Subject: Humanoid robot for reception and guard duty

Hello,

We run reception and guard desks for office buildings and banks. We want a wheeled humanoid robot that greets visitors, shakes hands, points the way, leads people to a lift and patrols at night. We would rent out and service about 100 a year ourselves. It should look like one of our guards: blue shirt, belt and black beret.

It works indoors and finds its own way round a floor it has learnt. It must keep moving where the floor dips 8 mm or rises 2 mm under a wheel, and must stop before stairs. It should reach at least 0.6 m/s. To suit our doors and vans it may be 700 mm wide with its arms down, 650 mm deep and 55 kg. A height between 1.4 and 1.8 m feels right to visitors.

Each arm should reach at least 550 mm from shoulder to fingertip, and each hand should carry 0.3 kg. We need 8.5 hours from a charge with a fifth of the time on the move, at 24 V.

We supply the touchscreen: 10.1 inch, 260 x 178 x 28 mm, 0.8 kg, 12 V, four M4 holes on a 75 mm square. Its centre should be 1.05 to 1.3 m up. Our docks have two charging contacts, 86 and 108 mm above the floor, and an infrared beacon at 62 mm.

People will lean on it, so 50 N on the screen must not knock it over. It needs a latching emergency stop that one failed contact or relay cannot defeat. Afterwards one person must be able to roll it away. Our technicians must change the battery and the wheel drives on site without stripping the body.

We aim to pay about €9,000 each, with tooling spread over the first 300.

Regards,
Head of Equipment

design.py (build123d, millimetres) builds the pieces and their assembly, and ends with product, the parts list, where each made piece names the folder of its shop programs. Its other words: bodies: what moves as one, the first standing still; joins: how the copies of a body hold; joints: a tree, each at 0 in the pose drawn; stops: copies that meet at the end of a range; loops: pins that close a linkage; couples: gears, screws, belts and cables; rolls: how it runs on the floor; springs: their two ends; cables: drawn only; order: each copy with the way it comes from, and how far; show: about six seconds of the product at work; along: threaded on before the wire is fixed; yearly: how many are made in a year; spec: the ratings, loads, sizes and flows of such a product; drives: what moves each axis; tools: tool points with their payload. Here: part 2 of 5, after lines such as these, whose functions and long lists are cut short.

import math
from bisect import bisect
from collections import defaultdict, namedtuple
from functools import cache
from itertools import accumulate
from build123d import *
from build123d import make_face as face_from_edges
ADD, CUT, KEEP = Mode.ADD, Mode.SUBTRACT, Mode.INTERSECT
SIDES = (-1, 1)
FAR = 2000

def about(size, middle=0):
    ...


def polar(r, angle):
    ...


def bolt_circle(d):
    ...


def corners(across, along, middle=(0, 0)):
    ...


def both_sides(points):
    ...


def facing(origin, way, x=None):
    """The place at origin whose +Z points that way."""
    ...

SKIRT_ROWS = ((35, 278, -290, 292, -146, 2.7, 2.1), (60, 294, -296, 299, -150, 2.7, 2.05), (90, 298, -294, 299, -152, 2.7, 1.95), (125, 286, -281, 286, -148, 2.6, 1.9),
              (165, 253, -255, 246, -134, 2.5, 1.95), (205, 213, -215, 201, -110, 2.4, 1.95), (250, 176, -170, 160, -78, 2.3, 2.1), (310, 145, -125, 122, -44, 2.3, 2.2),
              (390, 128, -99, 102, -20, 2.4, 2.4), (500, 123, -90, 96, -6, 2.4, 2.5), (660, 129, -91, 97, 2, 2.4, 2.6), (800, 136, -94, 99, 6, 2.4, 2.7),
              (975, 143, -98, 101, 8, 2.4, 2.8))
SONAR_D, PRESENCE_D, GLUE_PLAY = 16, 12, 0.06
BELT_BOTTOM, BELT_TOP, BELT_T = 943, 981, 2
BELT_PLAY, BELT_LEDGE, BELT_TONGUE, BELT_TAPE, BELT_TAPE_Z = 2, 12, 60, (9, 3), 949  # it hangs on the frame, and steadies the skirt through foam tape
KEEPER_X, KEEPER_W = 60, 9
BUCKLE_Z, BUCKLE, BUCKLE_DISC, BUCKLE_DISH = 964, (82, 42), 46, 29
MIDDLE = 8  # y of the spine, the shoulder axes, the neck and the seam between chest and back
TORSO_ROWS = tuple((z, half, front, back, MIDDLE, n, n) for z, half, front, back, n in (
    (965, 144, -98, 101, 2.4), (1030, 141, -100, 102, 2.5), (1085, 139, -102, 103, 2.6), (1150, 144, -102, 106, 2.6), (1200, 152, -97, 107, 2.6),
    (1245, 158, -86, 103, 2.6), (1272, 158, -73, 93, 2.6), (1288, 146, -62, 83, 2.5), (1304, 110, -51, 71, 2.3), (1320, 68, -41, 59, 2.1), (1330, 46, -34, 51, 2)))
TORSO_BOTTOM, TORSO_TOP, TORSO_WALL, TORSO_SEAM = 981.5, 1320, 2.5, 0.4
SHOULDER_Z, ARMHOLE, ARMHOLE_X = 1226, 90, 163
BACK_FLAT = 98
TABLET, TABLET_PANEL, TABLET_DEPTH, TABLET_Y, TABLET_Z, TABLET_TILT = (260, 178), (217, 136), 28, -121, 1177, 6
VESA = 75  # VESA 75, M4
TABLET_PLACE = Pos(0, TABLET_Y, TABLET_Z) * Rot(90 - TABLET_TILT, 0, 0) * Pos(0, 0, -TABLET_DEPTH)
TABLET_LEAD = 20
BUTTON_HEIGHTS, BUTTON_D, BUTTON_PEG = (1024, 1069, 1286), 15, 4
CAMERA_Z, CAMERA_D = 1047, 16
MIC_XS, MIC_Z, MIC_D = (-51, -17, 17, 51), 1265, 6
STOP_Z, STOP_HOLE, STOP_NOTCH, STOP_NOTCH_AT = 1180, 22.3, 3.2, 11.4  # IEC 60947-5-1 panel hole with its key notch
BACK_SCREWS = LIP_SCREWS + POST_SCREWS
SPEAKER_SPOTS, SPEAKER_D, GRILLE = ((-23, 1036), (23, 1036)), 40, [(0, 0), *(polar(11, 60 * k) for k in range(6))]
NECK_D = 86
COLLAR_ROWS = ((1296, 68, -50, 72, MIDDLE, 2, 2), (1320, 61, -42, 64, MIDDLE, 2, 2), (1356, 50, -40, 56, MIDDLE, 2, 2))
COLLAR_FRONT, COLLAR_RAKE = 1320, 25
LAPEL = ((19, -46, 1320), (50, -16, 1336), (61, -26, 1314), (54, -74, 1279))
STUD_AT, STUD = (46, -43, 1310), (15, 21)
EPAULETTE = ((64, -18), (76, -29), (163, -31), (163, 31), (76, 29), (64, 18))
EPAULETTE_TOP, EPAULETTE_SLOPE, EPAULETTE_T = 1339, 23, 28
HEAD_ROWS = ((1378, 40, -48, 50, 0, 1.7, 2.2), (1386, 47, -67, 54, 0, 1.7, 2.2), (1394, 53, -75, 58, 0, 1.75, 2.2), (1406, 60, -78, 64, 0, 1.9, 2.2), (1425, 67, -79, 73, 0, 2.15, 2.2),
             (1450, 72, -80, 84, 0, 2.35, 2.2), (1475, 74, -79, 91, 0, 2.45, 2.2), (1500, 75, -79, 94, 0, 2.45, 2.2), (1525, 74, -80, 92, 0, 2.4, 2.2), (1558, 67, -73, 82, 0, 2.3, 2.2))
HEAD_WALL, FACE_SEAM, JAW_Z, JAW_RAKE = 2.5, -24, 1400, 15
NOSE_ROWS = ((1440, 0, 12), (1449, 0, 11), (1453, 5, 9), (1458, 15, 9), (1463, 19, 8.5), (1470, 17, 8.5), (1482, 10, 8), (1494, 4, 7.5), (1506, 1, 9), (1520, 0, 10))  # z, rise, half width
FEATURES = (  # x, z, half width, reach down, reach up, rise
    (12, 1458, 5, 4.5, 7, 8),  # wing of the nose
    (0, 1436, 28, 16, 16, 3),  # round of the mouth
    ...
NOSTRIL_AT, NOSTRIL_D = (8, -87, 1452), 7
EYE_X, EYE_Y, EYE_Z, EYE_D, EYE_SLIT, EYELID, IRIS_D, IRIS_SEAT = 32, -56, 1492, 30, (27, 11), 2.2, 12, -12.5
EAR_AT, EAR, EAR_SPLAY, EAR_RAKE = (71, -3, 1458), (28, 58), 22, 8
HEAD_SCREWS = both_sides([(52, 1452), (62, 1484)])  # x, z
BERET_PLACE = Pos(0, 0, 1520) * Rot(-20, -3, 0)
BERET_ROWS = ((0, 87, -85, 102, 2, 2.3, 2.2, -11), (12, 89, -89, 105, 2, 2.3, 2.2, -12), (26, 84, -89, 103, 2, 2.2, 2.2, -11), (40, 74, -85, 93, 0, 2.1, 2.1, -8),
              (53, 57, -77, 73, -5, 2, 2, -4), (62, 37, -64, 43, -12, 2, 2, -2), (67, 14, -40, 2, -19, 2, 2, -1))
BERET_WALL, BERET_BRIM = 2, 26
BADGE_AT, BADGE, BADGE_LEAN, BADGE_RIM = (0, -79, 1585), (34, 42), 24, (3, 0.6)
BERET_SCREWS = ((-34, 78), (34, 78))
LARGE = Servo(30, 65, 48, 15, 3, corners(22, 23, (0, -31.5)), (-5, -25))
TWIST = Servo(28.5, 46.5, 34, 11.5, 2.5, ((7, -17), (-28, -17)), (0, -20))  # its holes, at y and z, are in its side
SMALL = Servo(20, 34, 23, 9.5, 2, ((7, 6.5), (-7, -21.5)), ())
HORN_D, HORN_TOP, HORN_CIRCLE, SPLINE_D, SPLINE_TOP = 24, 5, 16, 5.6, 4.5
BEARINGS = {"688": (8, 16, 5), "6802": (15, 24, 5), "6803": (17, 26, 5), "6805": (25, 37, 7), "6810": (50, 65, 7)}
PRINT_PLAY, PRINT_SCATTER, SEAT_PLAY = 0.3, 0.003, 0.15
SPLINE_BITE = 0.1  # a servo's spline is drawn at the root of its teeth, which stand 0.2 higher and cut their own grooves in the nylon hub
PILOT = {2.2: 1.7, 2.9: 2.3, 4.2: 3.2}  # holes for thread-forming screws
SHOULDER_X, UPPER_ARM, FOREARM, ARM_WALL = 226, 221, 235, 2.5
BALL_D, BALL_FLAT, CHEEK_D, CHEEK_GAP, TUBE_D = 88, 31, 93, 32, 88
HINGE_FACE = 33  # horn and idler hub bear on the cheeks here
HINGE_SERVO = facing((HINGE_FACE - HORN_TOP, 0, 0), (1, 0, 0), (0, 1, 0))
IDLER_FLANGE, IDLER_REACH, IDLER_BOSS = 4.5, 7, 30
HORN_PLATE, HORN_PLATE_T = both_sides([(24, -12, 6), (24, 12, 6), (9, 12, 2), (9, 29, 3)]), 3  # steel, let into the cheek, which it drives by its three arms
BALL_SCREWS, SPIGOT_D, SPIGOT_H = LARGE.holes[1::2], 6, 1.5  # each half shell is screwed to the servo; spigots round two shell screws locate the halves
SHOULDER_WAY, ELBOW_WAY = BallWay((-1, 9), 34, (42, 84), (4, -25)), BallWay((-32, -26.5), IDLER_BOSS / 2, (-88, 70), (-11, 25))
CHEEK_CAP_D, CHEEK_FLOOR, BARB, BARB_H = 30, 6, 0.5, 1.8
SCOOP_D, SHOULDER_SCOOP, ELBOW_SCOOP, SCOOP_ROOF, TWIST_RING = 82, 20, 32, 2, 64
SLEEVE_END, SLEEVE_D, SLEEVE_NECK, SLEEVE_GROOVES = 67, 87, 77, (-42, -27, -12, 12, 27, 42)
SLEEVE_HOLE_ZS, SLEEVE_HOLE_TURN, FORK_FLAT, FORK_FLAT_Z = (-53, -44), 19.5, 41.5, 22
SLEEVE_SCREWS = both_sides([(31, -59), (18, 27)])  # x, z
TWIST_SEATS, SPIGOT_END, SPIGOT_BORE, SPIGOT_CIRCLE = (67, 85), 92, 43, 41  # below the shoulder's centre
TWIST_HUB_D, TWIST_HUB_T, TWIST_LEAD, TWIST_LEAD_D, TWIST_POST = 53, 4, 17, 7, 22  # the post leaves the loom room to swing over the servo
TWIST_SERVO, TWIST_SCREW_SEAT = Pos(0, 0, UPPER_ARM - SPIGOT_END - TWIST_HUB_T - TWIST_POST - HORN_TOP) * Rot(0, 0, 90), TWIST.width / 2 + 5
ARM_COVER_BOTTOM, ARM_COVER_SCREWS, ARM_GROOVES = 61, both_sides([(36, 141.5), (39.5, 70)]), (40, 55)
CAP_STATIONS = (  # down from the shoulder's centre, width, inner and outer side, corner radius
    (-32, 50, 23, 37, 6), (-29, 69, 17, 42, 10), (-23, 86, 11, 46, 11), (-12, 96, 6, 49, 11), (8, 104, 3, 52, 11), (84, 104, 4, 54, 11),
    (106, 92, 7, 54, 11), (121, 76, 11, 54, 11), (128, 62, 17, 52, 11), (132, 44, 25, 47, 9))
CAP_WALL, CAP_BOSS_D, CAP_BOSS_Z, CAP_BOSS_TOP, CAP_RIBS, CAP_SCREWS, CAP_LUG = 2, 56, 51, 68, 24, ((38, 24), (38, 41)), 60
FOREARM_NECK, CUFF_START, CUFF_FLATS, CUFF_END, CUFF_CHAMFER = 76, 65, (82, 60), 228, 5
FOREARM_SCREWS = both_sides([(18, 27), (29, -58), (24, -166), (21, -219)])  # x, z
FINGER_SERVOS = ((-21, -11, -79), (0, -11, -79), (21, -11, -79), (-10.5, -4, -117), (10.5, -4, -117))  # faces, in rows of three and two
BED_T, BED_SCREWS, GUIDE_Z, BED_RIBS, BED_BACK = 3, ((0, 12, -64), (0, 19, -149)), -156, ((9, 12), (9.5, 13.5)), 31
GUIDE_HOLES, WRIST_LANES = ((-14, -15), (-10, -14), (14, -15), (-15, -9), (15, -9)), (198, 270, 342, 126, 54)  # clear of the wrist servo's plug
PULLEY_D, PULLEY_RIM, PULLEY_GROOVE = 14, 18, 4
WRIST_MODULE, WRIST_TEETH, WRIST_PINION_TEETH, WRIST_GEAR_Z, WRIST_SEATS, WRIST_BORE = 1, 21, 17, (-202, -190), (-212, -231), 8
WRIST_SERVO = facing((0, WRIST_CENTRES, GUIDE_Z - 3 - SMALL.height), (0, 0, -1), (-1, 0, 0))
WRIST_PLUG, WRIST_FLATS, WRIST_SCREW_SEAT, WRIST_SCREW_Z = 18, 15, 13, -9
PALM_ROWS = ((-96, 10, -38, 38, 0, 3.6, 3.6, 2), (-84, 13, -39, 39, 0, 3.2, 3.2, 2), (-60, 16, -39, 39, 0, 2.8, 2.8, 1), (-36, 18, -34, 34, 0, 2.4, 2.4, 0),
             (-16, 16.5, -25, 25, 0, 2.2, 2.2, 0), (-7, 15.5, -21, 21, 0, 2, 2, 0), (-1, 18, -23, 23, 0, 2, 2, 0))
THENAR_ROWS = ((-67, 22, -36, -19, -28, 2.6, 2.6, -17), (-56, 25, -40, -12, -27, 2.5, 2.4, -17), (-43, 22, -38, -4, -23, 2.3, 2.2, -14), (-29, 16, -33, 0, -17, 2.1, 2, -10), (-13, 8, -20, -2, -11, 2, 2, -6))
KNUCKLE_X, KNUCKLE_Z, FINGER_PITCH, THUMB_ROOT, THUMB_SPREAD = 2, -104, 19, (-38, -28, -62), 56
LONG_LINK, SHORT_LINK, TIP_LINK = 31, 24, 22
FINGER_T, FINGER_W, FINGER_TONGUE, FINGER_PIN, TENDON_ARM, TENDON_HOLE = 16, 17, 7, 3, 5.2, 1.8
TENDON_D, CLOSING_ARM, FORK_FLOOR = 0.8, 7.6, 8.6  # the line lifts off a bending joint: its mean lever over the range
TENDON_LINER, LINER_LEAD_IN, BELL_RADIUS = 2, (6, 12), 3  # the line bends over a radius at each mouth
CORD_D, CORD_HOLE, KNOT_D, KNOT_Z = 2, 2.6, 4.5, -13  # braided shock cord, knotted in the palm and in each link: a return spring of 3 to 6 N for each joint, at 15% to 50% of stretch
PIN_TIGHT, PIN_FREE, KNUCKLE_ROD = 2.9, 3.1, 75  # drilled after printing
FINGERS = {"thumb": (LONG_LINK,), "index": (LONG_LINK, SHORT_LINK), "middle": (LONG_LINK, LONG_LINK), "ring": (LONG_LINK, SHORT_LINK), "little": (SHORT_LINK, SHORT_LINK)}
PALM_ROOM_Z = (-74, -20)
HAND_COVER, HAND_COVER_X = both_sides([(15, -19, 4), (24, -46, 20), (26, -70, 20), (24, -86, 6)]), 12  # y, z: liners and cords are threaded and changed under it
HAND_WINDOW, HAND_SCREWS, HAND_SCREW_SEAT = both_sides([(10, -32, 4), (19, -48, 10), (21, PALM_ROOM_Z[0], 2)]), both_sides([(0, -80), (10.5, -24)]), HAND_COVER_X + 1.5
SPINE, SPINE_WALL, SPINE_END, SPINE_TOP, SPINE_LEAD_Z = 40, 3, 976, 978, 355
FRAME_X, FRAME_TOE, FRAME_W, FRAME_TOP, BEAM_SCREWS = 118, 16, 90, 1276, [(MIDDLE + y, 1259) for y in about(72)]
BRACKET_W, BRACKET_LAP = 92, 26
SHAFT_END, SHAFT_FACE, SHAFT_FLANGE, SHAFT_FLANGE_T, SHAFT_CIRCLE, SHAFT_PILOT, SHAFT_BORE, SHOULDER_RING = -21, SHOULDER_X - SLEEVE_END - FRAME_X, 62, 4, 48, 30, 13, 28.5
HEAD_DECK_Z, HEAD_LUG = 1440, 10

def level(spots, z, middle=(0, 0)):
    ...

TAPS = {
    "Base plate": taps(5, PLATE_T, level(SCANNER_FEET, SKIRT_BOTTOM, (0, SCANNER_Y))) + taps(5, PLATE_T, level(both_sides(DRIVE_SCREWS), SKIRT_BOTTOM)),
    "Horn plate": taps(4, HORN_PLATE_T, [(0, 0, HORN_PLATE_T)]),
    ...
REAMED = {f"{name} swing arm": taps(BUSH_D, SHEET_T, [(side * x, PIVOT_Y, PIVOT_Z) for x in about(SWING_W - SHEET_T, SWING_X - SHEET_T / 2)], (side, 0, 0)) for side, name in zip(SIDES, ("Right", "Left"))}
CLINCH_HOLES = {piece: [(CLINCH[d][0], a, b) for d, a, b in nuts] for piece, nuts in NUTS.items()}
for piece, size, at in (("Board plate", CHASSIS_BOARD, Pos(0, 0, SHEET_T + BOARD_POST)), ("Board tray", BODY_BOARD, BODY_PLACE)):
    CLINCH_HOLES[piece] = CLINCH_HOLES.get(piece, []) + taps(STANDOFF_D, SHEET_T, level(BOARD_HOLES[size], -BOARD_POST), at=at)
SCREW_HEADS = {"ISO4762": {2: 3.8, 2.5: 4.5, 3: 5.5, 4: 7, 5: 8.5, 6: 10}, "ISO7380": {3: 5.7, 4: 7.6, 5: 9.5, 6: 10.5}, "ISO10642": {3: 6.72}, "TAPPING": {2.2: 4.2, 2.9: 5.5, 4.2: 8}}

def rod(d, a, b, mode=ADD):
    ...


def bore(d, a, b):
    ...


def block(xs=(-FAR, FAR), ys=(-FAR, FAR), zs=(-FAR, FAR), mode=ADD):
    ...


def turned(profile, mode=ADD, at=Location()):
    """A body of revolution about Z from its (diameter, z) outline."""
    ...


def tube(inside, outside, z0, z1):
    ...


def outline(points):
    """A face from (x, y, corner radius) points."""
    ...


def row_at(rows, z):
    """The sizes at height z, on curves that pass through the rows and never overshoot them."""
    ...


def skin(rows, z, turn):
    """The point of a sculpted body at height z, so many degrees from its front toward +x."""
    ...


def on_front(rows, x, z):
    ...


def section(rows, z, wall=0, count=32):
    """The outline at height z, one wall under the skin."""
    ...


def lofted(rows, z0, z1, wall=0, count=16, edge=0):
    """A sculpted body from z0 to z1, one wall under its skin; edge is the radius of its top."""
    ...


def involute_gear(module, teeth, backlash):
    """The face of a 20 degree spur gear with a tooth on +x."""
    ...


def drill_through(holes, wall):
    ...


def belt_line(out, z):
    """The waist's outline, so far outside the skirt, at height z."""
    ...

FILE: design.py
@cache
def make_belt():
    """Its two tongues lie on the spine's flange, between the feet of the torso sides and under those of tablet bracket and board tray."""
    with BuildPart() as opening:
        extrude(belt_line(-BELT_LEDGE, SPINE_TOP - 1), 50, dir=(0, 0, 1))
        for side in SIDES:
            block(about(BELT_TONGUE), (MIDDLE + side * (FRAME_W + PRINT_PLAY) / 2, side * FAR), mode=CUT)
            block(about(2 * FRAME_TOE - PRINT_PLAY), (MIDDLE + side * BRACKET_LAP, side * FAR), mode=CUT)
    with BuildPart() as belt:
        extrude(belt_line(BELT_PLAY + BELT_T + 1.5, BELT_BOTTOM - 1), BELT_TOP - BELT_BOTTOM + 1, dir=(0, 0, 1))
        add([Solid.make_box(KEEPER_W, 120, 60, Plane((x - KEEPER_W / 2, -120, BELT_BOTTOM - 5))) for x in about(2 * KEEPER_X)], mode=KEEP)
        extrude(belt_line(BELT_PLAY + BELT_T, BELT_BOTTOM), BELT_TOP - BELT_BOTTOM, dir=(0, 0, 1))
        extrude(belt_line(BELT_PLAY, SPINE_TOP), 50, dir=(0, 0, -1), mode=CUT)
        extrude(belt_line(0, BELT_TOP - PRINT_PLAY), 50, dir=(0, 0, 1), mode=CUT)
        add(opening.part, mode=CUT)
    return belt.part


@cache
def make_belt_tape():
    width, t = BELT_TAPE
    with BuildPart() as tape:
        extrude(belt_line(BELT_PLAY, BELT_TAPE_Z - width / 2), width, dir=(0, 0, 1))
        extrude(belt_line(BELT_PLAY - t, BELT_BOTTOM), 50, dir=(0, 0, 1), mode=CUT)
    return tape.part


@cache
def make_buckle():
    front = SKIRT_ROWS[-1][2] - BELT_PLAY - BELT_T
    with BuildPart() as buckle:
        with BuildSketch(Plane.XZ.offset(-front - 12)):
            with Locations((0, BUCKLE_Z)):
                RectangleRounded(*BUCKLE, 2)
                with GridLocations(BUCKLE[0], 0, 2, 1):
                    RectangleRounded(20, BUCKLE[1] - 10, 2, mode=CUT)
        extrude(amount=15)
        rod(BUCKLE_DISC, (0, front + 12, BUCKLE_Z), (0, front - 7, BUCKLE_Z))
        chamfer(buckle.edges().sort_by(Axis.Y)[0], 2.5)
        bore(BUCKLE_DISH, (0, front - 5.5, BUCKLE_Z), (0, front - 8, BUCKLE_Z))
        extrude(belt_line(BELT_PLAY + BELT_T + 0.1, BELT_BOTTOM - 20), 80, dir=(0, 0, 1), mode=CUT)
    return buckle.part


@cache
def torso_body(wall=0):
    """The shirt, with its armholes and the flats for tablet and back screws; it runs on past the trim lines."""
    with BuildPart() as body:
        add(lofted(TORSO_ROWS, TORSO_BOTTOM - 12, TORSO_TOP + 5, wall, 36))
        rod(ARMHOLE + 2 * (TORSO_WALL - wall), (-ARMHOLE_X - 8, MIDDLE, SHOULDER_Z), (ARMHOLE_X + 8, MIDDLE, SHOULDER_Z))
        block(ys=(BACK_FLAT - wall, FAR), mode=CUT)
        with Locations(TABLET_PLACE):
            block(about(TABLET[0]), about(TABLET[1]), (-wall, 50), CUT)
    return body.part


def torso_shell(side):
    add(torso_body())
    block(about(2 * ARMHOLE_X), (MIDDLE + side * TORSO_SEAM / 2, MIDDLE + side * 300), (TORSO_BOTTOM, TORSO_TOP), KEEP)
    add(torso_body(TORSO_WALL), mode=CUT)


def vesa_holes():
    return [TABLET_PLACE * Pos(x, y) for x, y in corners(VESA, VESA)]


def chest_holes():
    return [*((at, 4.5) for at in vesa_holes()), (TABLET_PLACE, TABLET_LEAD),
            *((on_front(TORSO_ROWS, 0, z), BUTTON_PEG) for z in BUTTON_HEIGHTS),
            *((on_front(TORSO_ROWS, x, MIC_Z), MIC_D) for x in MIC_XS),
            (on_front(TORSO_ROWS, 0, CAMERA_Z), CAMERA_D)]


def back_holes():
    flat = lambda x, z: facing((x, BACK_FLAT, z), (0, 1, 0))
    return [*((flat(*spot), 4.5) for spot in BACK_SCREWS), (flat(STOP_NOTCH_AT, STOP_Z), STOP_NOTCH), (flat(0, STOP_Z), STOP_HOLE),
            *((flat(x + u, z + v), 5) for x, z in SPEAKER_SPOTS for u, v in GRILLE)]


@cache
def make_chest():
    with BuildPart() as chest:
        torso_shell(-1)
        drill_through(chest_holes(), TORSO_WALL)
    return chest.part


@cache
def make_back():
    with BuildPart() as back:
        torso_shell(1)
        drill_through(back_holes(), TORSO_WALL)
    return back.part


def shirt_seat():
    """The shirt with a glue line round it."""
    return lofted(TORSO_ROWS, SHOULDER_Z, TORSO_TOP + 0.15, -0.15, 20)


def way_of_back():
    """The room that the left shoulder of the back needs to slide off."""
    ridge = [Vector(skin(TORSO_ROWS, z, 90).X + 0.3, MIDDLE - 1, z + 0.7) for z in range(SHOULDER_Z + 42, TORSO_TOP + 1, 4)]
    rest = Wire.make_polygon([ridge[-1], *((0, MIDDLE - 1, p.Z) for p in (ridge[-1], ridge[0])), ridge[0]], close=False)
    return Solid.extrude(Face(Wire([Edge.make_spline(ridge), *rest.edges()])), (0, 60, 0))


def stud_place(side):
    a, b, _, tip = (Vector(side * x, y, z) for x, y, z in LAPEL)
    way = ((tip - a).cross(b - a) * side).normalized()
    spot = Vector(side * STUD_AT[0], *STUD_AT[1:])
    return facing(spot - way * (spot - a).dot(way), way, (tip - (a + b) / 2).cross(way))


@cache
def collar_body():
    """The whole collar, before it is parted at the shirt's seam."""
    with BuildPart() as collar:
        add(lofted(COLLAR_ROWS, COLLAR_ROWS[0][0], COLLAR_ROWS[-1][0], 0, 4))
        for side in SIDES:
            a, b, c, tip = (Vector(side * x, y, z) for x, y, z in LAPEL)
            way = stud_place(side).z_axis.direction
            top = [p - way * (p - a).dot(way) for p in (a, b, c, tip)]
            extrude(Face(Wire.make_polygon(top)), 22, dir=-way)
        with Locations(Pos(0, MIDDLE - NECK_D / 2, COLLAR_FRONT) * Rot(COLLAR_RAKE, 0, 0)):
            block(zs=(2, FAR), mode=CUT)
        add(shirt_seat(), mode=CUT)
        bore(NECK_D + 3, (0, MIDDLE, SHOULDER_Z), (0, MIDDLE, FAR))
    return collar.part


@cache
def make_collar_band():
    with BuildPart() as band:
        add(collar_body())
        block(ys=(MIDDLE + TORSO_SEAM / 2, FAR), mode=KEEP)
    return band.part


@cache
def make_left_lapel():
    with BuildPart() as lapel:
        add(collar_body())
        block((LAPEL[0][0] - 2, FAR), (MIDDLE - TORSO_SEAM / 2, -FAR), mode=KEEP)
    return lapel.part


@cache
def make_right_lapel():
    with BuildPart() as lapel:
        add(mirror(make_left_lapel(), Plane.YZ, mode=Mode.PRIVATE))
    return lapel.part


def dome(d, high):
    with BuildSketch(Plane.XZ) as half:
        Ellipse(d / 2, high)
        Rectangle(d, 2 * high, align=Align.MIN, mode=KEEP)
    revolve(half.sketch, Axis.Z)


@cache
def make_button():
    with BuildPart() as button:
        dome(BUTTON_D, 3.5)
        rod(BUTTON_PEG - GLUE_PLAY, (0, 0, -TORSO_WALL - 1), (0, 0, 1))
        chamfer(button.edges().sort_by(Axis.Z)[0], 0.5)
    return button.part


@cache
def make_collar_stud():
    with BuildPart() as stud:
        with BuildSketch():
            Ellipse(STUD[0] / 2, STUD[1] / 2)
        with BuildSketch(Plane.XY.offset(2)):
            Ellipse(STUD[0] / 2 - 1.5, STUD[1] / 2 - 1.5)
        loft()
    return stud.part


@cache
def make_left_epaulette():
    inner = EPAULETTE[0][0]
    top = Plane(Pos(inner, MIDDLE, EPAULETTE_TOP) * Rot(0, EPAULETTE_SLOPE, 0))
    with BuildPart() as board:
        with BuildSketch(top):
            Polygon(*[(x - inner + 5, y) for x, y in EPAULETTE], align=None)
        extrude(amount=-EPAULETTE_T)
        chamfer(board.faces().sort_by(Axis(top.origin, top.z_dir))[-1].edges(), 1.5)
        block(xs=(EPAULETTE[2][0] - 4, FAR), mode=CUT)
        block(xs=(0, inner + 5), mode=CUT)
        block(zs=(0, SHOULDER_Z + ARMHOLE / 2 + 8), mode=CUT)
        add(shirt_seat(), mode=CUT)
        add(way_of_back(), mode=CUT)
    return board.part


@cache
def make_right_epaulette():
    with BuildPart() as board:
        add(mirror(make_left_epaulette(), Plane.YZ, mode=Mode.PRIVATE))
    return board.part


def relief(x, z):
    """How far the features of the face stand out of the plain head."""
    rise, half = row_at(NOSE_ROWS, min(max(z, NOSE_ROWS[0][0]), NOSE_ROWS[-1][0]))
    total = rise * math.exp(-abs(x / half) ** 2.3)
    for fx, fz, wide, down, up, high in FEATURES:
        total += sum(high * math.exp(-((x - middle) / wide) ** 2 - ((z - fz) / (up if z > fz else down)) ** 2) for middle in {-fx, fx})
    return total


@cache
def face_body():
    """The front of the head with its features, lofted through level sections."""
    turns = [100 * t * (0.42 + 0.58 * t * t) for t in (k / 22 for k in range(-22, 23))]
    sections = []
    for z in range(HEAD_ROWS[0][0], HEAD_ROWS[-1][0] + 1, 2):
        points = [p - Vector(0, relief(p.X, z) * max(0, -p.Y / 79) ** 0.5) for p in (skin(HEAD_ROWS, z, t) for t in turns)]
        sections.append(Wire([Edge.make_spline(points, parameters=list(range(len(points)))), Edge.make_line(points[-1], points[0])]))
    return Solid.make_loft(sections)


def head_body(wall=0):
    return lofted(HEAD_ROWS, HEAD_ROWS[0][0] - bool(wall), HEAD_ROWS[-1][0] + bool(wall), wall, 14)


def trim_head(ys):
    """Cuts a shell to its seam, to the beret's brim and to the line of the jaw."""
    with Locations(BERET_PLACE):
        block(zs=(0, FAR), mode=CUT)
    with Locations(Pos(0, FACE_SEAM + 8, JAW_Z) * Rot(JAW_RAKE, 0, 0)):
        block(ys=(-FAR, 0), zs=(-FAR, 0), mode=CUT)
    block(ys=(FACE_SEAM + 7, FAR), zs=(0, JAW_Z), mode=CUT)
    block(ys=ys, mode=KEEP)


@cache
def make_face():
    with BuildPart() as room:
        add(head_body(HEAD_WALL + 0.5))
        with Locations(*[(x, EYE_Y - 24, EYE_Z + 2) for x in about(2 * EYE_X - 8)]):
            Sphere(23, rotation=(0, 90, 0), mode=CUT)  # backing for the eye sockets
        for x, z in HEAD_SCREWS:
            bore(8, (x, -FAR, z), (x, FACE_SEAM, z))
    with BuildPart() as face:
        add(face_body())
        with Locations(*[(x, EYE_Y, EYE_Z) for x in about(2 * EYE_X)]):
            Sphere(EYE_D / 2 + 0.5 + EYELID, rotation=(0, 0, 90))
        add(room.part, mode=CUT)
        for x in about(2 * EYE_X):
            with Locations((x, EYE_Y, EYE_Z)):
                Sphere(EYE_D / 2 + 0.5, rotation=(0, 0, 90), mode=CUT)
            bore(EYE_D + 1.4, (x, EYE_Y - 1, EYE_Z), (x, 0, EYE_Z))
            with BuildSketch(Plane.XZ.offset(-EYE_Y)):
                with BuildLine():
                    for bow in (0.58, -0.42):
                        ThreePointArc((x - EYE_SLIT[0] / 2, EYE_Z - 1), (x, EYE_Z - 1 + bow * EYE_SLIT[1]), (x + EYE_SLIT[0] / 2, EYE_Z - 1))
                face_from_edges()
            extrude(amount=30, dir=(0, -1, 0), mode=CUT)
        with Locations(*[(side * NOSTRIL_AT[0], *NOSTRIL_AT[1:]) for side in SIDES]):
            Sphere(NOSTRIL_D / 2, rotation=(0, 0, 90), mode=CUT)
        trim_head((-FAR, FACE_SEAM))
        for x, z in HEAD_SCREWS:
            bore(2.3, (x, FACE_SEAM, z), (x, FACE_SEAM - 11, z))
    return face.part


def ear(side):
    x, y, z = EAR_AT
    seat = Plane(Pos(side * x, y, z) * Rot(0, side * 7, 0) * Rot(0, 0, -side * EAR_SPLAY) * Rot(-EAR_RAKE, 0, 0) * facing((0, 0, 0), (side, 0, 0), (0, side, 0)))
    with BuildPart() as part:
        with BuildSketch(seat.offset(5)):
            with Locations((0, EAR[1] / 2 - EAR[0] / 2)):
                Circle(EAR[0] / 2)
            with Locations((-side * 3, 8 - EAR[1] / 2)):
                Circle(8)
            make_hull()
        extrude(amount=-18)
        fillet(part.faces().sort_by(Axis(seat.origin, seat.z_dir))[-1].edges(), 2.5)
        with BuildSketch(seat.offset(6)):  # the hollow inside the rim
            with Locations((0, 8)):
                Ellipse(EAR[0] / 2 - 4, EAR[1] / 2 - 11)
        with BuildSketch(seat.offset(0.5)):
            with Locations((0, 6)):
                Ellipse(EAR[0] / 2 - 8, EAR[1] / 2 - 17)
        loft(mode=CUT)
    return part.part


@cache
def make_skull():
    with BuildPart() as room:
        add(head_body(HEAD_WALL))
        with Locations(BERET_PLACE):
            for x, y in BERET_SCREWS:
                block(about(9, x), (y - 5, FAR), (-12, 1), CUT)
    with BuildPart() as skull:
        add([head_body(), ear(-1), ear(1)])
        add(room.part, mode=CUT)
        for x, z in HEAD_SCREWS:  # the bosses stop at the head frame's wings
            add(Solid.make_cylinder(5, 120, Plane((x, FACE_SEAM + HEAD_LUG, z), z_dir=(0, 1, 0))) & head_body(HEAD_WALL / 2))
        trim_head((FACE_SEAM, FAR))
        for x, z in HEAD_SCREWS:
            bore(3.2, (x, FACE_SEAM, z), (x, 0, z))
            bore(6.2, (x, FACE_SEAM + HEAD_LUG + 3, z), (x, FAR, z))
        with Locations(BERET_PLACE):
            for x, y in BERET_SCREWS:
                bore(2.3, (x, y, 0), (x, y, -13))
    return skull.part


@cache
def make_beret():
    top = BERET_ROWS[-1][0] - 1
    badge = Plane(BERET_PLACE.inverse() * Pos(BADGE_AT) * Rot(90 - BADGE_LEAN, 0, 0))
    with BuildPart() as room:
        add(lofted(BERET_ROWS, BERET_WALL + 1, top - BERET_WALL - 2, BERET_WALL, 14))
        extrude(Pos(0, 0, -1) * Face(section(BERET_ROWS, 0, BERET_BRIM)), BERET_WALL + 4, dir=(0, 0, 1))
        for x, y in BERET_SCREWS:
            bore(10, (x, y, -2), (x, y, top))
    with BuildPart() as beret:
        add(lofted(BERET_ROWS, 0, top, 0, 16))
        with BuildSketch(badge) as shield:
            add(outline(both_sides([(BADGE[0] / 2 - 5, -BADGE[1] / 2, 4), (BADGE[0] / 2 + 2, BADGE[1] / 2, BADGE[0] / 2 - 1)])))
        plaque = extrude(amount=-18, mode=Mode.PRIVATE)
        add(plaque.fillet(2, plaque.faces().sort_by(Axis(badge.origin, badge.z_dir))[-1].edges()))
        extrude(Face(shield.sketch.face().outer_wire().offset_2d(-BADGE_RIM[0])), BADGE_RIM[1], dir=-badge.z_dir, mode=CUT)
        add(room.part, mode=CUT)
        for x, y in BERET_SCREWS:
            bore(3.2, (x, y, 0), (x, y, top))
            bore(6.2, (x, y, 3), (x, y, top))
    return beret.part


def horn_holes(d, a, b):
    """The horn's bolt circle about the X axis, from x = a to x = b."""
    for y, z in bolt_circle(HORN_CIRCLE):
        bore(d, (a, y, z), (b, y, z))


def ball(d, mode=ADD):
    Sphere(d / 2, rotation=(0, 90, 0), mode=mode)


def scoop_bore(d, tilt, start=10):
    bore(d, (0, *polar(-start, -tilt)), (0, *polar(-80, -tilt)))


@cache
def fork_end(top, scoop, grooves=(), roof=0):
    """A tube up to z = top that ends in two round cheeks, with a scoop in front for the other limb."""
    with BuildPart() as cheeks:
        ball(CHEEK_D)
    with BuildPart() as room:
        rod(TUBE_D - 2 * ARM_WALL, (0, 0, 0), (0, 0, top))
        if roof:
            scoop_bore(SCOOP_D + 2 * roof, scoop, 17)
    with BuildPart() as fork:
        rod(TUBE_D, (0, 0, 9), (0, 0, top))
        add(room.part, mode=CUT)
        for z in grooves:
            turned([(TUBE_D - 9, z - 4), (TUBE_D - 1, z - 6), (TUBE_D - 1, z + 6), (TUBE_D - 9, z + 4)])
            turned([(TUBE_D - 4.5, z - 1.5), (TUBE_D + 1, z - 3), (TUBE_D + 1, z + 3), (TUBE_D - 4.5, z + 1.5)], CUT)
        for tilt in (0, scoop):
            scoop_bore(SCOOP_D - 0.5 * (tilt == 0), tilt)
        ball(BALL_D + 2, CUT)
        block(about(2 * CHEEK_GAP), zs=(0, 20), mode=CUT)
        for side in SIDES:
            add(cheeks.part & Solid.make_box(20, 200, 200, Plane((side * (CHEEK_GAP + 10) - 10, -100, -100))))
            block((side * CHEEK_GAP, side * (CHEEK_GAP + 7)), (-16, 16), (20, 34))  # rib from cheek to tube
            bore(HORN_D + 0.2, (0, 0, 0), (side * HINGE_FACE, 0, 0))  # horn and hub slide up a groove to this seat
            block((0, side * HINGE_FACE), about(HORN_D + 0.2), (-FAR, 0), CUT)
            floor = HINGE_FACE + CHEEK_FLOOR
            bore(CHEEK_CAP_D, (side * floor, 0, 0), (side * CHEEK_D, 0, 0))
            bore(CHEEK_CAP_D + 2 * BARB + PRINT_PLAY, (side * floor, 0, 0), (side * (floor + BARB_H + 0.1), 0, 0))  # groove for the cap's barbs
        horn_holes(3.4, -CHEEK_D, 0)
        horn_holes(6, 0, CHEEK_D)  # the heads bear on the horn plate
        bore(4.4, (0, 0, 0), (CHEEK_D, 0, 0))
        extrude(Plane.YZ.offset(CHEEK_GAP - 4) * Face(outline(HORN_PLATE).outer_wire().offset_2d(0.1)), HINGE_FACE + HORN_PLATE_T - CHEEK_GAP + 4, dir=(1, 0, 0), mode=CUT)
    return fork.part


@cache
def make_horn_plate():
    with BuildPart() as plate:
        extrude(outline(HORN_PLATE), HORN_PLATE_T)
        punch(3.2, level(bolt_circle(HORN_CIRCLE), 0))
        tapped("Horn plate")
    return plate.part


@cache
def make_cheek_cap():
    """Three barbs, each in the middle of a length of rim that a slit lets spring, and a notch to prise it off."""
    floor, rim, catch = HINGE_FACE + CHEEK_FLOOR, CHEEK_CAP_D - PRINT_PLAY, CHEEK_CAP_D + 2 * BARB
    with BuildPart() as barb:
        turned([(rim - 1, floor), (rim - 0.2, floor), (catch, floor + BARB_H - 0.4), (catch, floor + BARB_H), (rim - 1, floor + BARB_H)])
        block(about(4), (0, FAR), mode=KEEP)
    with BuildPart() as cap:
        turned([(0, floor + 3.5), (rim - 2, floor + 3.5), (rim - 2, floor), (rim, floor), (rim, CHEEK_D), (0, CHEEK_D)])
        Sphere(CHEEK_D / 2, rotation=(0, 90, 0), mode=KEEP)
        block(about(4), (1.5 - rim / 2, -FAR), (floor + 2.5, FAR), CUT)
        for k in range(3):
            with Locations(Rot(0, 0, 120 * k)):
                add(barb.part)
                block(about(17), (10, FAR), (floor + 2.7, floor + 3.5), CUT)
    return cap.part


def cradle(servo):
    """A thin box round a servo, in the servo's own coordinates."""
    block(about(servo.width + 5), (servo.nose + 2.5, servo.nose - servo.length - 2.5), (0, -servo.height - 2.5))


def ball_inside(limb_room, loom):
    """Fits out the room in a ball: the cradle, whose halves grip the servo, bulkhead, idler seat, and the loom's way."""
    bulkhead = LARGE.nose - LARGE.length
    with BuildPart() as fittings:
        with Locations(HINGE_SERVO):
            cradle(LARGE)
        block(about(CHEEK_D), about(CHEEK_D), (bulkhead, bulkhead - 2.5))
        rod(IDLER_BOSS, (-BALL_FLAT, 0, 0), (HINGE_FACE - HORN_TOP - LARGE.height, 0, 0))
    with BuildPart() as room:
        ball(BALL_D - 2 * ARM_WALL)
        add(limb_room)
        block((BALL_FLAT - 3, FAR), zs=(-38, FAR), mode=CUT)
        block((3 - BALL_FLAT, -FAR), zs=(-38, FAR), mode=CUT)
        add(fittings.part, mode=CUT)
    with BuildPart() as seats:
        with Locations(HINGE_SERVO):
            block(about(LARGE.width), (LARGE.nose + 0.15, bulkhead - 0.15), (0, -LARGE.height - 0.2))
            block(about(LARGE.width + 6), (LARGE.nose - 5, bulkhead + 12), (-7, 7 - LARGE.height))
        for x, y in BALL_SCREWS:
            turned([(0, -3.5), (3.2, -3.5), (3.2, -1.76), (SCREW_HEADS["ISO10642"][3] + 2, 1), (0, 1)], at=HINGE_SERVO * Pos(x, y, BALL_FLAT + HORN_TOP - HINGE_FACE))
        rod(HORN_D + 1, (0, 0, 0), (FAR, 0, 0))
        rod(HORN_D + 1, (IDLER_FLANGE + 0.5 - HINGE_FACE, 0, 0), (-FAR, 0, 0))
        _, d, w = BEARINGS["688"]
        rod(d, (IDLER_REACH - HINGE_FACE - PRINT_PLAY, 0, 0), (IDLER_REACH + w - HINGE_FACE, 0, 0))
        rod(d - 2.5, (0, 0, 0), (-FAR, 0, 0))
        rod(14.5, (*loom.hole, bulkhead + 1), (*loom.hole, bulkhead - 3.5))
        with BuildSketch(Plane.YZ.offset(loom.xs[0])):
            Polygon((0, 0), *[polar(80, 90 + angle) for angle in (loom.angles[0], sum(loom.angles) / 2, loom.angles[1])], align=None)
            Circle(50, mode=KEEP)
            Circle(loom.radius, mode=CUT)
        extrude(amount=loom.xs[1] - loom.xs[0])
    return room.part, seats.part


def shell_screws(screws, side, heads):
    """Screw holes in the half on that side of y = 0. A tapered spigot round the first locates the halves, and one at the far end of that edge clocks them.
    All holes but the first are slots that point at it, so that halves which shrink unlike still go together."""
    def hole(d, y0, y1):
        away = Vector(x, z) - Vector(screws[0])
        with BuildSketch(Plane.XZ.offset(-side * y0), mode=Mode.PRIVATE) as shape:
            with Locations((x, z)):
                if k:
                    SlotOverall(d + round(2 * PRINT_PLAY + PRINT_SCATTER * away.length, 1), d, math.degrees(math.atan2(away.Y, away.X)))
                else:
                    Circle(d / 2)
        extrude(shape.sketch, y1 - y0, dir=(0, side, 0), mode=CUT)

    for k, (x, z) in enumerate(screws):
        locates = k in (0, len(screws) // 2 - 1)
        if side == heads:
            if locates:
                turned([(0, 0), (SPIGOT_D, 0), (SPIGOT_D, SPIGOT_H - 0.5), (SPIGOT_D - 0.6, SPIGOT_H), (0, SPIGOT_H)], at=facing((x, 0, z), (0, -heads, 0)))
            hole(3.2, -2, 5)
            hole(6, 4, 100)
        else:
            if locates:
                hole(SPIGOT_D + 0.1, 0, SPIGOT_H + 0.2)
            bore(PILOT[2.9], (x, 0, z), (x, side * 11, z))


def shell_half(outside, room, seats, screws, side, heads):
    """The half of a clamshell on that side of y = 0. The screws come in from the side called heads."""
    add(outside)
    add(room.cut(*[Solid.make_cylinder(4.5, 200, Plane((x, -100, z), z_dir=(0, 1, 0))) for x, z in screws]), mode=CUT)
    add(seats, mode=CUT)
    block(ys=(0, side * FAR), mode=KEEP)
    shell_screws(screws, side, heads)


@cache
def sleeve_bodies():
    with BuildPart() as outside:
        ball(BALL_D)
        turned([(0, -SLEEVE_END), (SLEEVE_D - 2, -SLEEVE_END), (SLEEVE_D, 1 - SLEEVE_END), (SLEEVE_D - 1, -58), (SLEEVE_NECK + 3, -42), (SLEEVE_NECK, -30), (SLEEVE_NECK, -10), (0, -10)])
        for side in SIDES:  # flats, along which the fork's cheeks slide on
            block((side * BALL_FLAT, side * FAR), zs=(-35, FAR), mode=CUT)
        for angle in (a + half for a in SLEEVE_GROOVES for half in (0, 180)):
            bore(4, (*polar(SLEEVE_D / 2 + 0.7, angle), -59), (*polar(SLEEVE_NECK / 2 + 1.6, angle), -37))
    with BuildPart() as limb:
        turned([(0, 3 - SLEEVE_END), (SLEEVE_D - 7, 3 - SLEEVE_END), (SLEEVE_NECK - 4, -42), (SLEEVE_NECK - 5, -30), (SLEEVE_NECK - 5, -10), (0, -10)])
        for x, y in bolt_circle(SHAFT_CIRCLE):
            bore(11, (x, y, -SLEEVE_END), (x, y, LARGE.nose - LARGE.length - 1))
    room, seats = ball_inside(limb.part, SHOULDER_WAY)
    with BuildPart() as cuts:
        add(seats)
        for z in SLEEVE_HOLE_ZS:
            for angle in (-SLEEVE_HOLE_TURN, 180 + SLEEVE_HOLE_TURN):
                rod(3, (*polar(SLEEVE_NECK / 2 - 2, angle), z), (*polar(SLEEVE_D, angle), z))
        rod(20, (0, 0, -FAR), (0, 0, 4 - SLEEVE_END))
        rod(SHAFT_PILOT + 0.1, (0, 0, -FAR), (0, 0, 2 - SLEEVE_END))
        for x, y in bolt_circle(SHAFT_CIRCLE):
            rod(PILOT[4.2], (x, y, -FAR), (x, y, 13 - SLEEVE_END))
    return outside.part, room, cuts.part


@cache
def make_upper_shoulder_sleeve():
    with BuildPart() as half:
        shell_half(*sleeve_bodies(), SLEEVE_SCREWS, 1, -1)
    return half.part


@cache
def make_lower_shoulder_sleeve():
    with BuildPart() as half:
        shell_half(*sleeve_bodies(), SLEEVE_SCREWS, -1, -1)
    return half.part


@cache
def make_shoulder_fork():
    d, _, _ = BEARINGS["6810"]
    ring, seat, end = TWIST_RING - 0.5, d - SEAT_PLAY, SPIGOT_END - PRINT_PLAY  # the hub clamps the inner rings
    with BuildPart() as fork:
        add(fork_end(ring - 2, SHOULDER_SCOOP))
        turned([(SPIGOT_BORE, ring - 3), (TUBE_D, ring - 3), (TUBE_D, ring - 1), (TUBE_D - 2, ring), (d + 4, ring), (d + 4, TWIST_SEATS[0]), (seat, TWIST_SEATS[0]),
                (seat, end - 0.6), (seat - 1.2, end), (SPIGOT_BORE, end)])
        for x, y in bolt_circle(SPIGOT_CIRCLE):
            rod(7.5, (x, y, SPIGOT_END - 14), (x, y, end))
            bore(PILOT[2.9], (x, y, SPIGOT_END - 11), (x, y, SPIGOT_END))
        for side in SIDES:
            block(about(TWIST_LEAD_D - 0.1), (side * SPIGOT_BORE / 2, side * (seat / 2 - 0.9)), (end - 1, SPIGOT_END + TWIST_HUB_T))  # a dog in each slot of the hub
            block((side * (FORK_FLAT - ARM_WALL), side * FORK_FLAT), about(28), (FORK_FLAT_Z - 6, ring - 3))  # a flat panel below each cheek
            block((side * FORK_FLAT, side * FAR), zs=(FORK_FLAT_Z, ring - 3), mode=CUT)
            block((side * 22, side * CAP_LUG / 2), about(7, CAP_SCREWS[0][0]), (CAP_SCREWS[0][1] - 4, CAP_SCREWS[1][1] + 4))
        for y, z in CAP_SCREWS:
            bore(PILOT[2.2], (20, y, z), (CAP_LUG, y, z))
    return fork.part


@cache
def make_twist_spacer():
    d, _, w = BEARINGS["6810"]
    with BuildPart() as spacer:
        tube(d + 0.3, d + 4.4, TWIST_SEATS[0] + w, TWIST_SEATS[1])
    return spacer.part

def cap_body(wall):
    ends = {CAP_STATIONS[0][0]: wall, CAP_STATIONS[-1][0]: -wall}
    with BuildPart() as boss:
        rod(CAP_BOSS_D - 2 * wall, (0, 30, CAP_BOSS_Z), (0, CAP_BOSS_TOP - wall, CAP_BOSS_Z))
        fillet(boss.faces().sort_by(Axis.Y)[-1].edges(), 6 - wall)
    with BuildPart() as body:
        for z, width, inner, outer, r in CAP_STATIONS:
            with BuildSketch(Plane.XY.offset(z + ends.get(z, 0))):
                with Locations((0, (inner + outer) / 2)):
                    RectangleRounded(width - 2.4 * wall, outer - inner - 2 * wall, r - wall)
        loft(ruled=True)
        add(boss.part)
    return body.part


@cache
def make_shoulder_cap():
    with BuildPart() as room:
        add(cap_body(CAP_WALL))
        for y, z in CAP_SCREWS:
            bore(8, (-FAR, y, z), (FAR, y, z))
    with BuildPart() as cap:
        add(cap_body(0))
        for x, z in (polar(CAP_BOSS_D / 2 - 0.5, 360 * (k + 0.5) / CAP_RIBS) for k in range(CAP_RIBS)):
            rod(2.4, (x, CAP_BOSS_TOP - 16, CAP_BOSS_Z + z), (x, CAP_BOSS_TOP - 6.5, CAP_BOSS_Z + z))
        add(room.part, mode=CUT)
        block(about(CAP_LUG), (0, CAP_SCREWS[0][0] + 4.5), (CAP_SCREWS[0][1] - 5, CAP_SCREWS[1][1] + 5), CUT)
        bore(TUBE_D + 2, (0, 0, 0), (0, 0, FAR))
        ball(CHEEK_D + 1.5, CUT)
        for y, z in CAP_SCREWS:
            bore(2.4, (0, y, z), (FAR, y, z))
            bore(4.8, (CAP_LUG / 2 + 3, y, z), (FAR, y, z))
    return cap.part


@cache
def upper_arm_body():
    """Fork, twist bearing housing and servo cradle, before the back cover is parted from them."""
    top, (_, d, w) = UPPER_ARM - TWIST_RING, BEARINGS["6810"]
    face, inside = TWIST_SERVO.position.Z, TUBE_D - ARM_WALL
    with BuildPart() as bulkheads:
        for z in (face - TWIST.height - 2.5, face - 7):
            rod(inside, (0, 0, z), (0, 0, z + 2.5))
        block(xs=(-TWIST.nose - 2.5, -FAR), mode=CUT)  # the loom's slack hangs here
        scoop_bore(SCOOP_D + SCOOP_ROOF, ELBOW_SCOOP)
    with BuildPart() as arm:
        add(fork_end(top, ELBOW_SCOOP, ARM_GROOVES, SCOOP_ROOF))
        chamfer(arm.edges().filter_by(GeomType.CIRCLE).group_by(Axis.Z)[-1].sort_by(SortBy.RADIUS)[-1], 1)
        low = UPPER_ARM - SPIGOT_END - 2
        turned([(d - 4, low), (inside, low), (inside, low + 2.5), (d + 5, low + 2.5), (d + 5, top - 2.5), (inside, top - 2.5), (inside, top), (d - 4, top)])
        add(bulkheads.part)
        with Locations(TWIST_SERVO):
            cradle(TWIST)
        for x, z in ARM_COVER_SCREWS:
            reach = math.sqrt((inside / 2) ** 2 - x * x)
            add(Solid.make_cylinder(4.5, 2 * reach + 20, Plane((x, -reach - 10, z), z_dir=(0, 1, 0))) & Solid.make_cylinder(inside / 2, top))
        with Locations(TWIST_SERVO):
            block(about(TWIST.width), (TWIST.nose + 0.15, TWIST.nose - TWIST.length - 0.15), (0, -TWIST.height - 0.4), CUT)
            block((0, -TWIST.width / 2 - 3), (TWIST.nose - 5, TWIST.nose - TWIST.length + 11), (-7, 7 - TWIST.height), CUT)  # for air and plug
        for seat, below, above in zip(TWIST_SEATS, (0, PRINT_PLAY), (PRINT_PLAY, 0)):
            bore(d, (0, 0, UPPER_ARM - seat - w - below), (0, 0, UPPER_ARM - seat + above))
    return arm.part


@cache
def make_upper_arm():
    with BuildPart() as arm:
        add(upper_arm_body())
        block(ys=(0, FAR), zs=(ARM_COVER_BOTTOM - 0.3, FAR), mode=CUT)
        shell_screws(ARM_COVER_SCREWS, -1, 1)
    return arm.part


@cache
def make_upper_arm_cover():
    with BuildPart() as ribs:  # they stand on the lower bulkhead, and take the twist servo's screws
        for y, z in TWIST.holes:
            block((TWIST.width / 2 + 1, TUBE_D), about(9, y), (z + 4.5, -TWIST.height - 1))
        rod(TUBE_D - ARM_WALL, (0, 0, 0), (0, 0, -FAR), KEEP)
    with BuildPart() as cover:
        add(upper_arm_body())
        block(ys=(0, FAR), zs=(ARM_COVER_BOTTOM, FAR), mode=KEEP)
        shell_screws(ARM_COVER_SCREWS, 1, 1)
        with Locations(TWIST_SERVO):
            add(ribs.part)
            for y, z in TWIST.holes:
                bore(2.9, (0, y, z), (TUBE_D, y, z))
                bore(5.4, (TWIST_SCREW_SEAT, y, z), (TUBE_D, y, z))
    return cover.part


def octagons(stations, mode=ADD):
    """A ruled body through (z, width across flats) octagons."""
    wires = [Wire.make_polygon([(*polar(flats / 2 / math.cos(math.pi / 8), 22.5 + 45 * k), z) for k in range(8)]) for z, flats in stations]
    add(Solid.make_loft(wires, ruled=True), mode=mode)


@cache
def forearm_bodies():
    _, big, w = BEARINGS["6803"]
    with BuildPart() as outside:
        octagons([(-CUFF_START, CUFF_FLATS[0] - 3), (-CUFF_START - 1.5, CUFF_FLATS[0]), (-CUFF_END, CUFF_FLATS[1]), (-FOREARM, CUFF_FLATS[1] - 2 * CUFF_CHAMFER)])
        fillet([e for e in outside.edges() if e.length > 100], 5)
        rod(FOREARM_NECK, (0, 0, -10), (0, 0, -CUFF_START))
        ball(BALL_D)
        for side in SIDES:  # flats for the cheeks
            bore(70, (side * BALL_FLAT, 0, 0), (side * FAR, 0, 0))
    with BuildPart() as limb:
        octagons([(-CUFF_START - 3, CUFF_FLATS[0] - 2 * ARM_WALL), (-CUFF_END, CUFF_FLATS[1] - 2 * ARM_WALL), (2.5 - FOREARM, CUFF_FLATS[1] - 2 * ARM_WALL - 7)])
        rod(FOREARM_NECK - 2 * ARM_WALL, (0, 0, -10), (0, 0, -CUFF_START - 3))
        bore(big + 6, (0, 0, -FOREARM), (0, 0, WRIST_SEATS[0] + w + 2))
        block(zs=(WRIST_SEATS[0] + w + 2, WRIST_SEATS[0] + w - 0.5), mode=CUT)
        for x, y, z in BED_SCREWS:
            bore(8, (x, y + BED_T, z), (x, FAR, z))
        for side in SIDES:  # ledges, which take the pull of the lines off the bed
            block((side * (SMALL.width / 2 + 1), side * FAR), (15, FAR), (GUIDE_Z - BED_T, GUIDE_Z - BED_T - 5), CUT)
    room, seats = ball_inside(limb.part, ELBOW_WAY)
    with BuildPart() as cuts:
        add(seats)
        rod(big - 3, (0, 0, -FAR), (0, 0, WRIST_SEATS[0] + w + 3))
        for z, below, above in zip(WRIST_SEATS, (0, PRINT_PLAY), (PRINT_PLAY, 0)):
            rod(big, (0, 0, z - below), (0, 0, z + w + above))
        for x, y, z in BED_SCREWS:
            rod(PILOT[2.9], (x, y, z), (x, y + BED_T + 9, z))
    return outside.part, room, cuts.part


@cache
def make_forearm_front():
    with BuildPart() as half:
        shell_half(*forearm_bodies(), FOREARM_SCREWS, -1, 1)
    return half.part


@cache
def make_forearm_back():
    with BuildPart() as half:
        shell_half(*forearm_bodies(), FOREARM_SCREWS, 1, 1)
    return half.part


def finger_servo(k):
    return facing(FINGER_SERVOS[k], (0, -1, 0), (1, 0, 0))


@cache
def make_servo_bed():
    """Two steps for the finger servos on two ribs, and the tendon guide, which also carries the wrist servo."""
    (_, high, top), (_, low, _) = BED_SCREWS
    step, foot = FINGER_SERVOS[0][2] + SMALL.nose - SMALL.length - 0.25, GUIDE_Z - BED_T
    with BuildPart() as bed:
        block(about(63), (high, high + BED_T), (top - 4, step - BED_T))
        block(about(2 * BED_RIBS[0][1]), (high, high + BED_T), (top + 4, top - 5))
        block(about(43), (high, low + BED_T), (step, step - BED_T))
        block(about(43), (low, low + BED_T), (step, foot))
        for side in SIDES:
            block([side * x for x in BED_RIBS[0]], (high, BED_BACK), (top + 4, step))
            block([side * x for x in BED_RIBS[1]], (low, BED_BACK), (step, foot))
        extrude(Pos(0, 0, foot) * outline(both_sides([(20, -19, 3), (21.5, low + BED_T, 0), (BED_RIBS[1][1], BED_BACK, 0)])), BED_T)
        punch(TENDON_LINER, level(GUIDE_HOLES, GUIDE_Z), deep=4)
        for x, y, z in BED_SCREWS:
            bore(3.2, (x, y - 1, z), (x, y + 4, z))
        for at in (*map(finger_servo, range(5)), WRIST_SERVO):
            with Locations(at):
                for x, y in SMALL.holes:
                    bore(2.4, (x, y, 1 - SMALL.height), (x, y, -SMALL.height - 3.2))
    return bed.part


def spline_socket(top):
    """The hole that a small servo's spline is drawn into, and the seat of its screw."""
    bore(SPLINE_D - SPLINE_BITE, (0, 0, 0), (0, 0, SPLINE_TOP))
    bore(2.4, (0, 0, 0), (0, 0, top))
    bore(4.6, (0, 0, SPLINE_TOP + 2), (0, 0, top + 1))


@cache
def make_tendon_pulley():
    with BuildPart() as pulley:
        turned([(0, 1), (PULLEY_RIM, 1), (PULLEY_RIM, 2), (PULLEY_D - 0.8, PULLEY_GROOVE - 0.8), (PULLEY_D - 0.8, PULLEY_GROOVE + 0.8), (PULLEY_RIM, 5.6), (PULLEY_RIM, 6.5), (0, 6.5)])
        spline_socket(6.5)
        bore(1.2, (0, PULLEY_D / 2 - 0.4, PULLEY_GROOVE), (0, PULLEY_D / 2 - 0.4, 7))  # the line comes out here and is knotted; the servo's zero takes up its stretch
    return pulley.part


@cache
def make_wrist_pinion():
    low, high = (WRIST_SERVO.position.Z - z for z in WRIST_GEAR_Z[::-1])
    with BuildPart() as pinion:
        extrude(Pos(0, 0, low - 1) * involute_gear(WRIST_MODULE, WRIST_PINION_TEETH, 0.12), high - low + 1)
        rod(12, (0, 0, 1), (0, 0, low))
        spline_socket(high)
    return pinion.part


@cache
def make_wrist_shaft():
    """Hollow, for the tendons; the palm takes its two flats."""
    d, _, w = BEARINGS["6803"]
    seat, end, (low, high) = d - SEAT_PLAY, -FOREARM - WRIST_PLUG, WRIST_GEAR_Z
    with BuildPart() as shaft:
        extrude(Pos(0, 0, low) * involute_gear(WRIST_MODULE, WRIST_TEETH, 0.12), high - low)
        turned([(0, low), (d + 1.2, low), (d + 2.6, low - 2), (d + 2.6, WRIST_SEATS[0] + w), (seat, WRIST_SEATS[0] + w), (seat, end + 0.6), (seat - 1.2, end), (0, end)])
        turned([(0, end), (WRIST_BORE, end), (WRIST_BORE, high - 4), (WRIST_BORE + 6, high), (0, high)], CUT)
        for side in SIDES:
            block((side * WRIST_FLATS / 2, side * d), zs=(-FOREARM - 2, -FAR), mode=CUT)
        bore(PILOT[2.9], (0, -d, WRIST_SCREW_Z - FOREARM), (0, d, WRIST_SCREW_Z - FOREARM))
    return shaft.part


def tongue():
    """The eye that the next link's fork hinges on, at the origin; its heel stops that link just past straight."""
    with BuildPart() as eye:
        rod(FINGER_T, (0, -FINGER_TONGUE / 2, 0), (0, FINGER_TONGUE / 2, 0))
        block(about(FINGER_T - 1), about(FINGER_TONGUE), (0, FINGER_T / 2 + 3))
        block((0, FINGER_T / 2 - 0.5), about(FINGER_TONGUE), (0, PRINT_PLAY - FORK_FLOOR))
    return eye.part


@cache
def bell_mouth():
    """Flares the line's hole toward +Z, from its throat at z = 0."""
    throat, (across, up) = TENDON_HOLE / 2 - 0.05, polar(BELL_RADIUS, 45)
    rim = throat + BELL_RADIUS - across
    with BuildPart() as bell:
        with BuildSketch(Plane.XZ):
            with BuildLine():
                RadiusArc((throat, 0), (rim, up), BELL_RADIUS)
                Polyline((rim, up), (rim + 0.7, up + 0.7), (0, up + 0.7), (0, 0), (throat, 0))
            face_from_edges()
        revolve(axis=Axis.Z)
    return Pos(-TENDON_ARM, 0) * bell.part


def tongue_holes(pin=PIN_TIGHT):
    """The groove for line and cord, the mouth of the line's hole, and the hole for the pin."""
    with BuildPart() as holes:
        rod(FINGER_T + 1, (0, -CORD_HOLE / 2 - 0.1, 0), (0, CORD_HOLE / 2 + 0.1, 0))
        block((0, FINGER_T / 2), about(CORD_HOLE + 0.2), (0, -FORK_FLOOR))
        add(Pos(0, 0, FINGER_T / 2 - 0.8) * Rot(180, 0, 0) * bell_mouth())
        bore(2 * TENDON_ARM - CORD_D - 0.3, (0, -2, 0), (0, 2, 0))
        rod(pin, (0, -FINGER_TONGUE, 0), (0, FINGER_TONGUE, 0))
    return holes.part


def line_holes(end):
    """The hole for the line, on the palm's side, and that for the cord, from the joint to z = end."""
    for x, d in zip(about(2 * TENDON_ARM), (TENDON_HOLE, CORD_HOLE)):
        bore(d, (x, 0, 0), (x, 0, end))


def finger_root(length):
    """The fork at the root of a link, the holes for line and cord, and the pocket for the cord's knot."""
    with BuildSketch(Plane.XZ) as side:
        Circle(FINGER_T / 2 - 0.05)
        Rectangle(FINGER_T + 2, 2 * length, align=(Align.CENTER, Align.MAX))
    extrude(side.sketch, FINGER_W, both=True, mode=KEEP)
    block(ys=about(FINGER_TONGUE + 0.6), zs=(FAR, -FORK_FLOOR), mode=CUT)
    bore(FINGER_PIN + 0.3, (0, -FINGER_W, 0), (0, FINGER_W, 0))
    line_holes(-length)
    add(Pos(0, 0, -FORK_FLOOR - 2) * bell_mouth(), mode=CUT)
    bore(KNOT_D, *[(TENDON_ARM - 0.7, y, KNOT_Z) for y in about(2 * FINGER_W)])


def finger_link(length):
    with BuildPart() as link:
        with BuildSketch(Plane.XY.offset(FINGER_T / 2)):
            RectangleRounded(FINGER_T, FINGER_W, 5.5)
        extrude(amount=-length - FINGER_T / 2 + 5)
        with Locations((0, 0, -length)):
            bore(FINGER_T + 0.8, (0, -FINGER_W, 0), (0, FINGER_W, 0))
            block((-FAR, 0), zs=(-FAR, FINGER_T / 2 + 0.5), mode=CUT)
            add(tongue())
            add(tongue_holes(), mode=CUT)
        finger_root(length)
    return link.part


@cache
def make_long_finger_link():
    return finger_link(LONG_LINK)


@cache
def make_short_finger_link():
    return finger_link(SHORT_LINK)


@cache
def make_fingertip():
    with BuildPart() as tip:
        with BuildSketch(Plane.XY.offset(FINGER_T / 2)):
            RectangleRounded(FINGER_T, FINGER_W, 7.5)
        extrude(amount=-TIP_LINK - FINGER_T / 2)
        fillet(tip.faces().sort_by(Axis.Z)[0].edges(), 7)
        finger_root(-KNOT_Z)
        bore(3, (-FINGER_T, 0, KNOT_Z), (2 - TENDON_ARM, 0, KNOT_Z))  # pocket for the line's knot
    return tip.part


def knuckle(finger):
    """Where a finger of the left hand hinges on the palm, when it is straight."""
    if finger == "thumb":
        return Pos(THUMB_ROOT) * Rot(0, THUMB_SPREAD, 0) * Rot(0, 0, 180)
    return Pos(KNUCKLE_X, (list(FINGERS).index(finger) - 2.5) * FINGER_PITCH, KNUCKLE_Z)


def knuckle_hole(finger):
    """The fingers' rod is tight in the last tongue that it enters."""
    return PIN_TIGHT if finger in ("thumb", "index") else PIN_FREE


def palm_way(finger, x):
    """The hole for a line's liner, or for a cord: from the room in the palm to the knuckle."""
    end = (knuckle(finger) * Pos(x, 0, 9)).position
    return (Vector(-4 + x * 0.2, -14, -46 + x) if finger == "thumb" else Vector(1 + x * 0.6, end.Y * 0.85, PALM_ROOM_Z[0] + 2)), end


def palm_body():
    return lofted(PALM_ROWS, PALM_ROWS[0][0], PALM_ROWS[-1][0], 0, 14)


@cache
def make_left_palm():
    d, _, _ = BEARINGS["6803"]
    with BuildPart() as palm:
        add(palm_body())
        add(lofted(THENAR_ROWS, THENAR_ROWS[0][0], THENAR_ROWS[-1][0], 0, 8))
        rod(d + 2.6, (0, 0, -2), (0, 0, FOREARM + WRIST_SEATS[1]))
        with Locations(knuckle("thumb")):
            bore(FINGER_T + 0.8, (0, -20, 0), (0, 20, 0))
            block((-FINGER_T / 2 - 0.5, 30), about(40), (0, -30), CUT)
            block((-13, 0), about(FINGER_W + 1), (FINGER_T / 2 + 0.5, -30), CUT)
        block(zs=(KNUCKLE_Z + FINGER_T / 2 + 0.5, -FAR), mode=CUT)
        for finger in FINGERS:
            with Locations(knuckle(finger)):
                add(tongue())
                add(tongue_holes(knuckle_hole(finger)), mode=CUT)
                line_holes(9)
        with BuildSketch(Plane.XY.offset(PALM_ROOM_Z[1])):  # a funnel, which leads the liners into the wrist
            Ellipse(WRIST_BORE / 2 + 0.2, WRIST_BORE / 2 + 0.4)
        with BuildSketch(Plane.XY.offset(-46)):
            Ellipse(12, 27)
        with BuildSketch(Plane.XY.offset(PALM_ROOM_Z[0])):
            with Locations((1, 0)):
                Ellipse(9.5, 33)
        loft(mode=CUT)
        bore(WRIST_BORE, (0, 0, 0), (0, 0, PALM_ROOM_Z[1] - 2))
        bore(d + PRINT_PLAY, (0, 0, -2.3), (0, 0, 10))
        with BuildSketch():
            Circle((d + PRINT_PLAY) / 2)
            Rectangle(WRIST_FLATS + PRINT_PLAY, 2 * d, mode=KEEP)
        extrude(amount=-WRIST_PLUG - 0.5, mode=CUT)
        for x, d in zip(about(2 * TENDON_ARM), (TENDON_LINER + 0.3, CORD_HOLE + 0.1)):
            add([Solid.make_cylinder(d / 2, (b - a).length + 1, Plane(a, z_dir=b - a)) for a, b in (palm_way(finger, x) for finger in FINGERS)], mode=CUT)
        for a, b in (palm_way(finger, -TENDON_ARM) for finger in FINGERS):
            turned([(0, 0), (LINER_LEAD_IN[0], 0), (TENDON_LINER, LINER_LEAD_IN[1]), (0, LINER_LEAD_IN[1])], CUT, facing(a, b - a))
        extrude(Plane.YZ.offset(HAND_COVER_X) * Face(outline(HAND_COVER).outer_wire().offset_2d(PRINT_PLAY)), 10, dir=(1, 0, 0), mode=CUT)
        extrude(Plane.YZ.offset(KNUCKLE_X) * outline(HAND_WINDOW), 20, dir=(1, 0, 0), mode=CUT)
        for y, z in HAND_SCREWS:
            bore(PILOT[2.2], (HAND_SCREW_SEAT - 10, y, z), (FAR, y, z))
        bore(3.2, (0, -30, WRIST_SCREW_Z), (0, 30, WRIST_SCREW_Z))
        for side in SIDES:
            bore(6.2, (0, side * WRIST_SCREW_SEAT, WRIST_SCREW_Z), (0, side * 40, WRIST_SCREW_Z))
    return palm.part


@cache
def make_right_palm():
    with BuildPart() as palm:
        add(mirror(make_left_palm(), Plane.YZ, mode=Mode.PRIVATE))
    return palm.part


@cache
def make_hand_cover():
    with BuildPart() as cover:
        add(palm_body())
        extrude(Plane.YZ.offset(HAND_COVER_X) * outline(HAND_COVER), 10, dir=(1, 0, 0), mode=KEEP)
        for y, z in HAND_SCREWS:
            bore(2.5, (0, y, z), (FAR, y, z))
            bore(4.8, (HAND_SCREW_SEAT, y, z), (FAR, y, z))
    return cover.part


def tapped(piece):
    for d, a, b in TAPS.get(piece, []) + CLINCH_HOLES.get(piece, []) + REAMED.get(piece, []):
        bore(d, a, b)
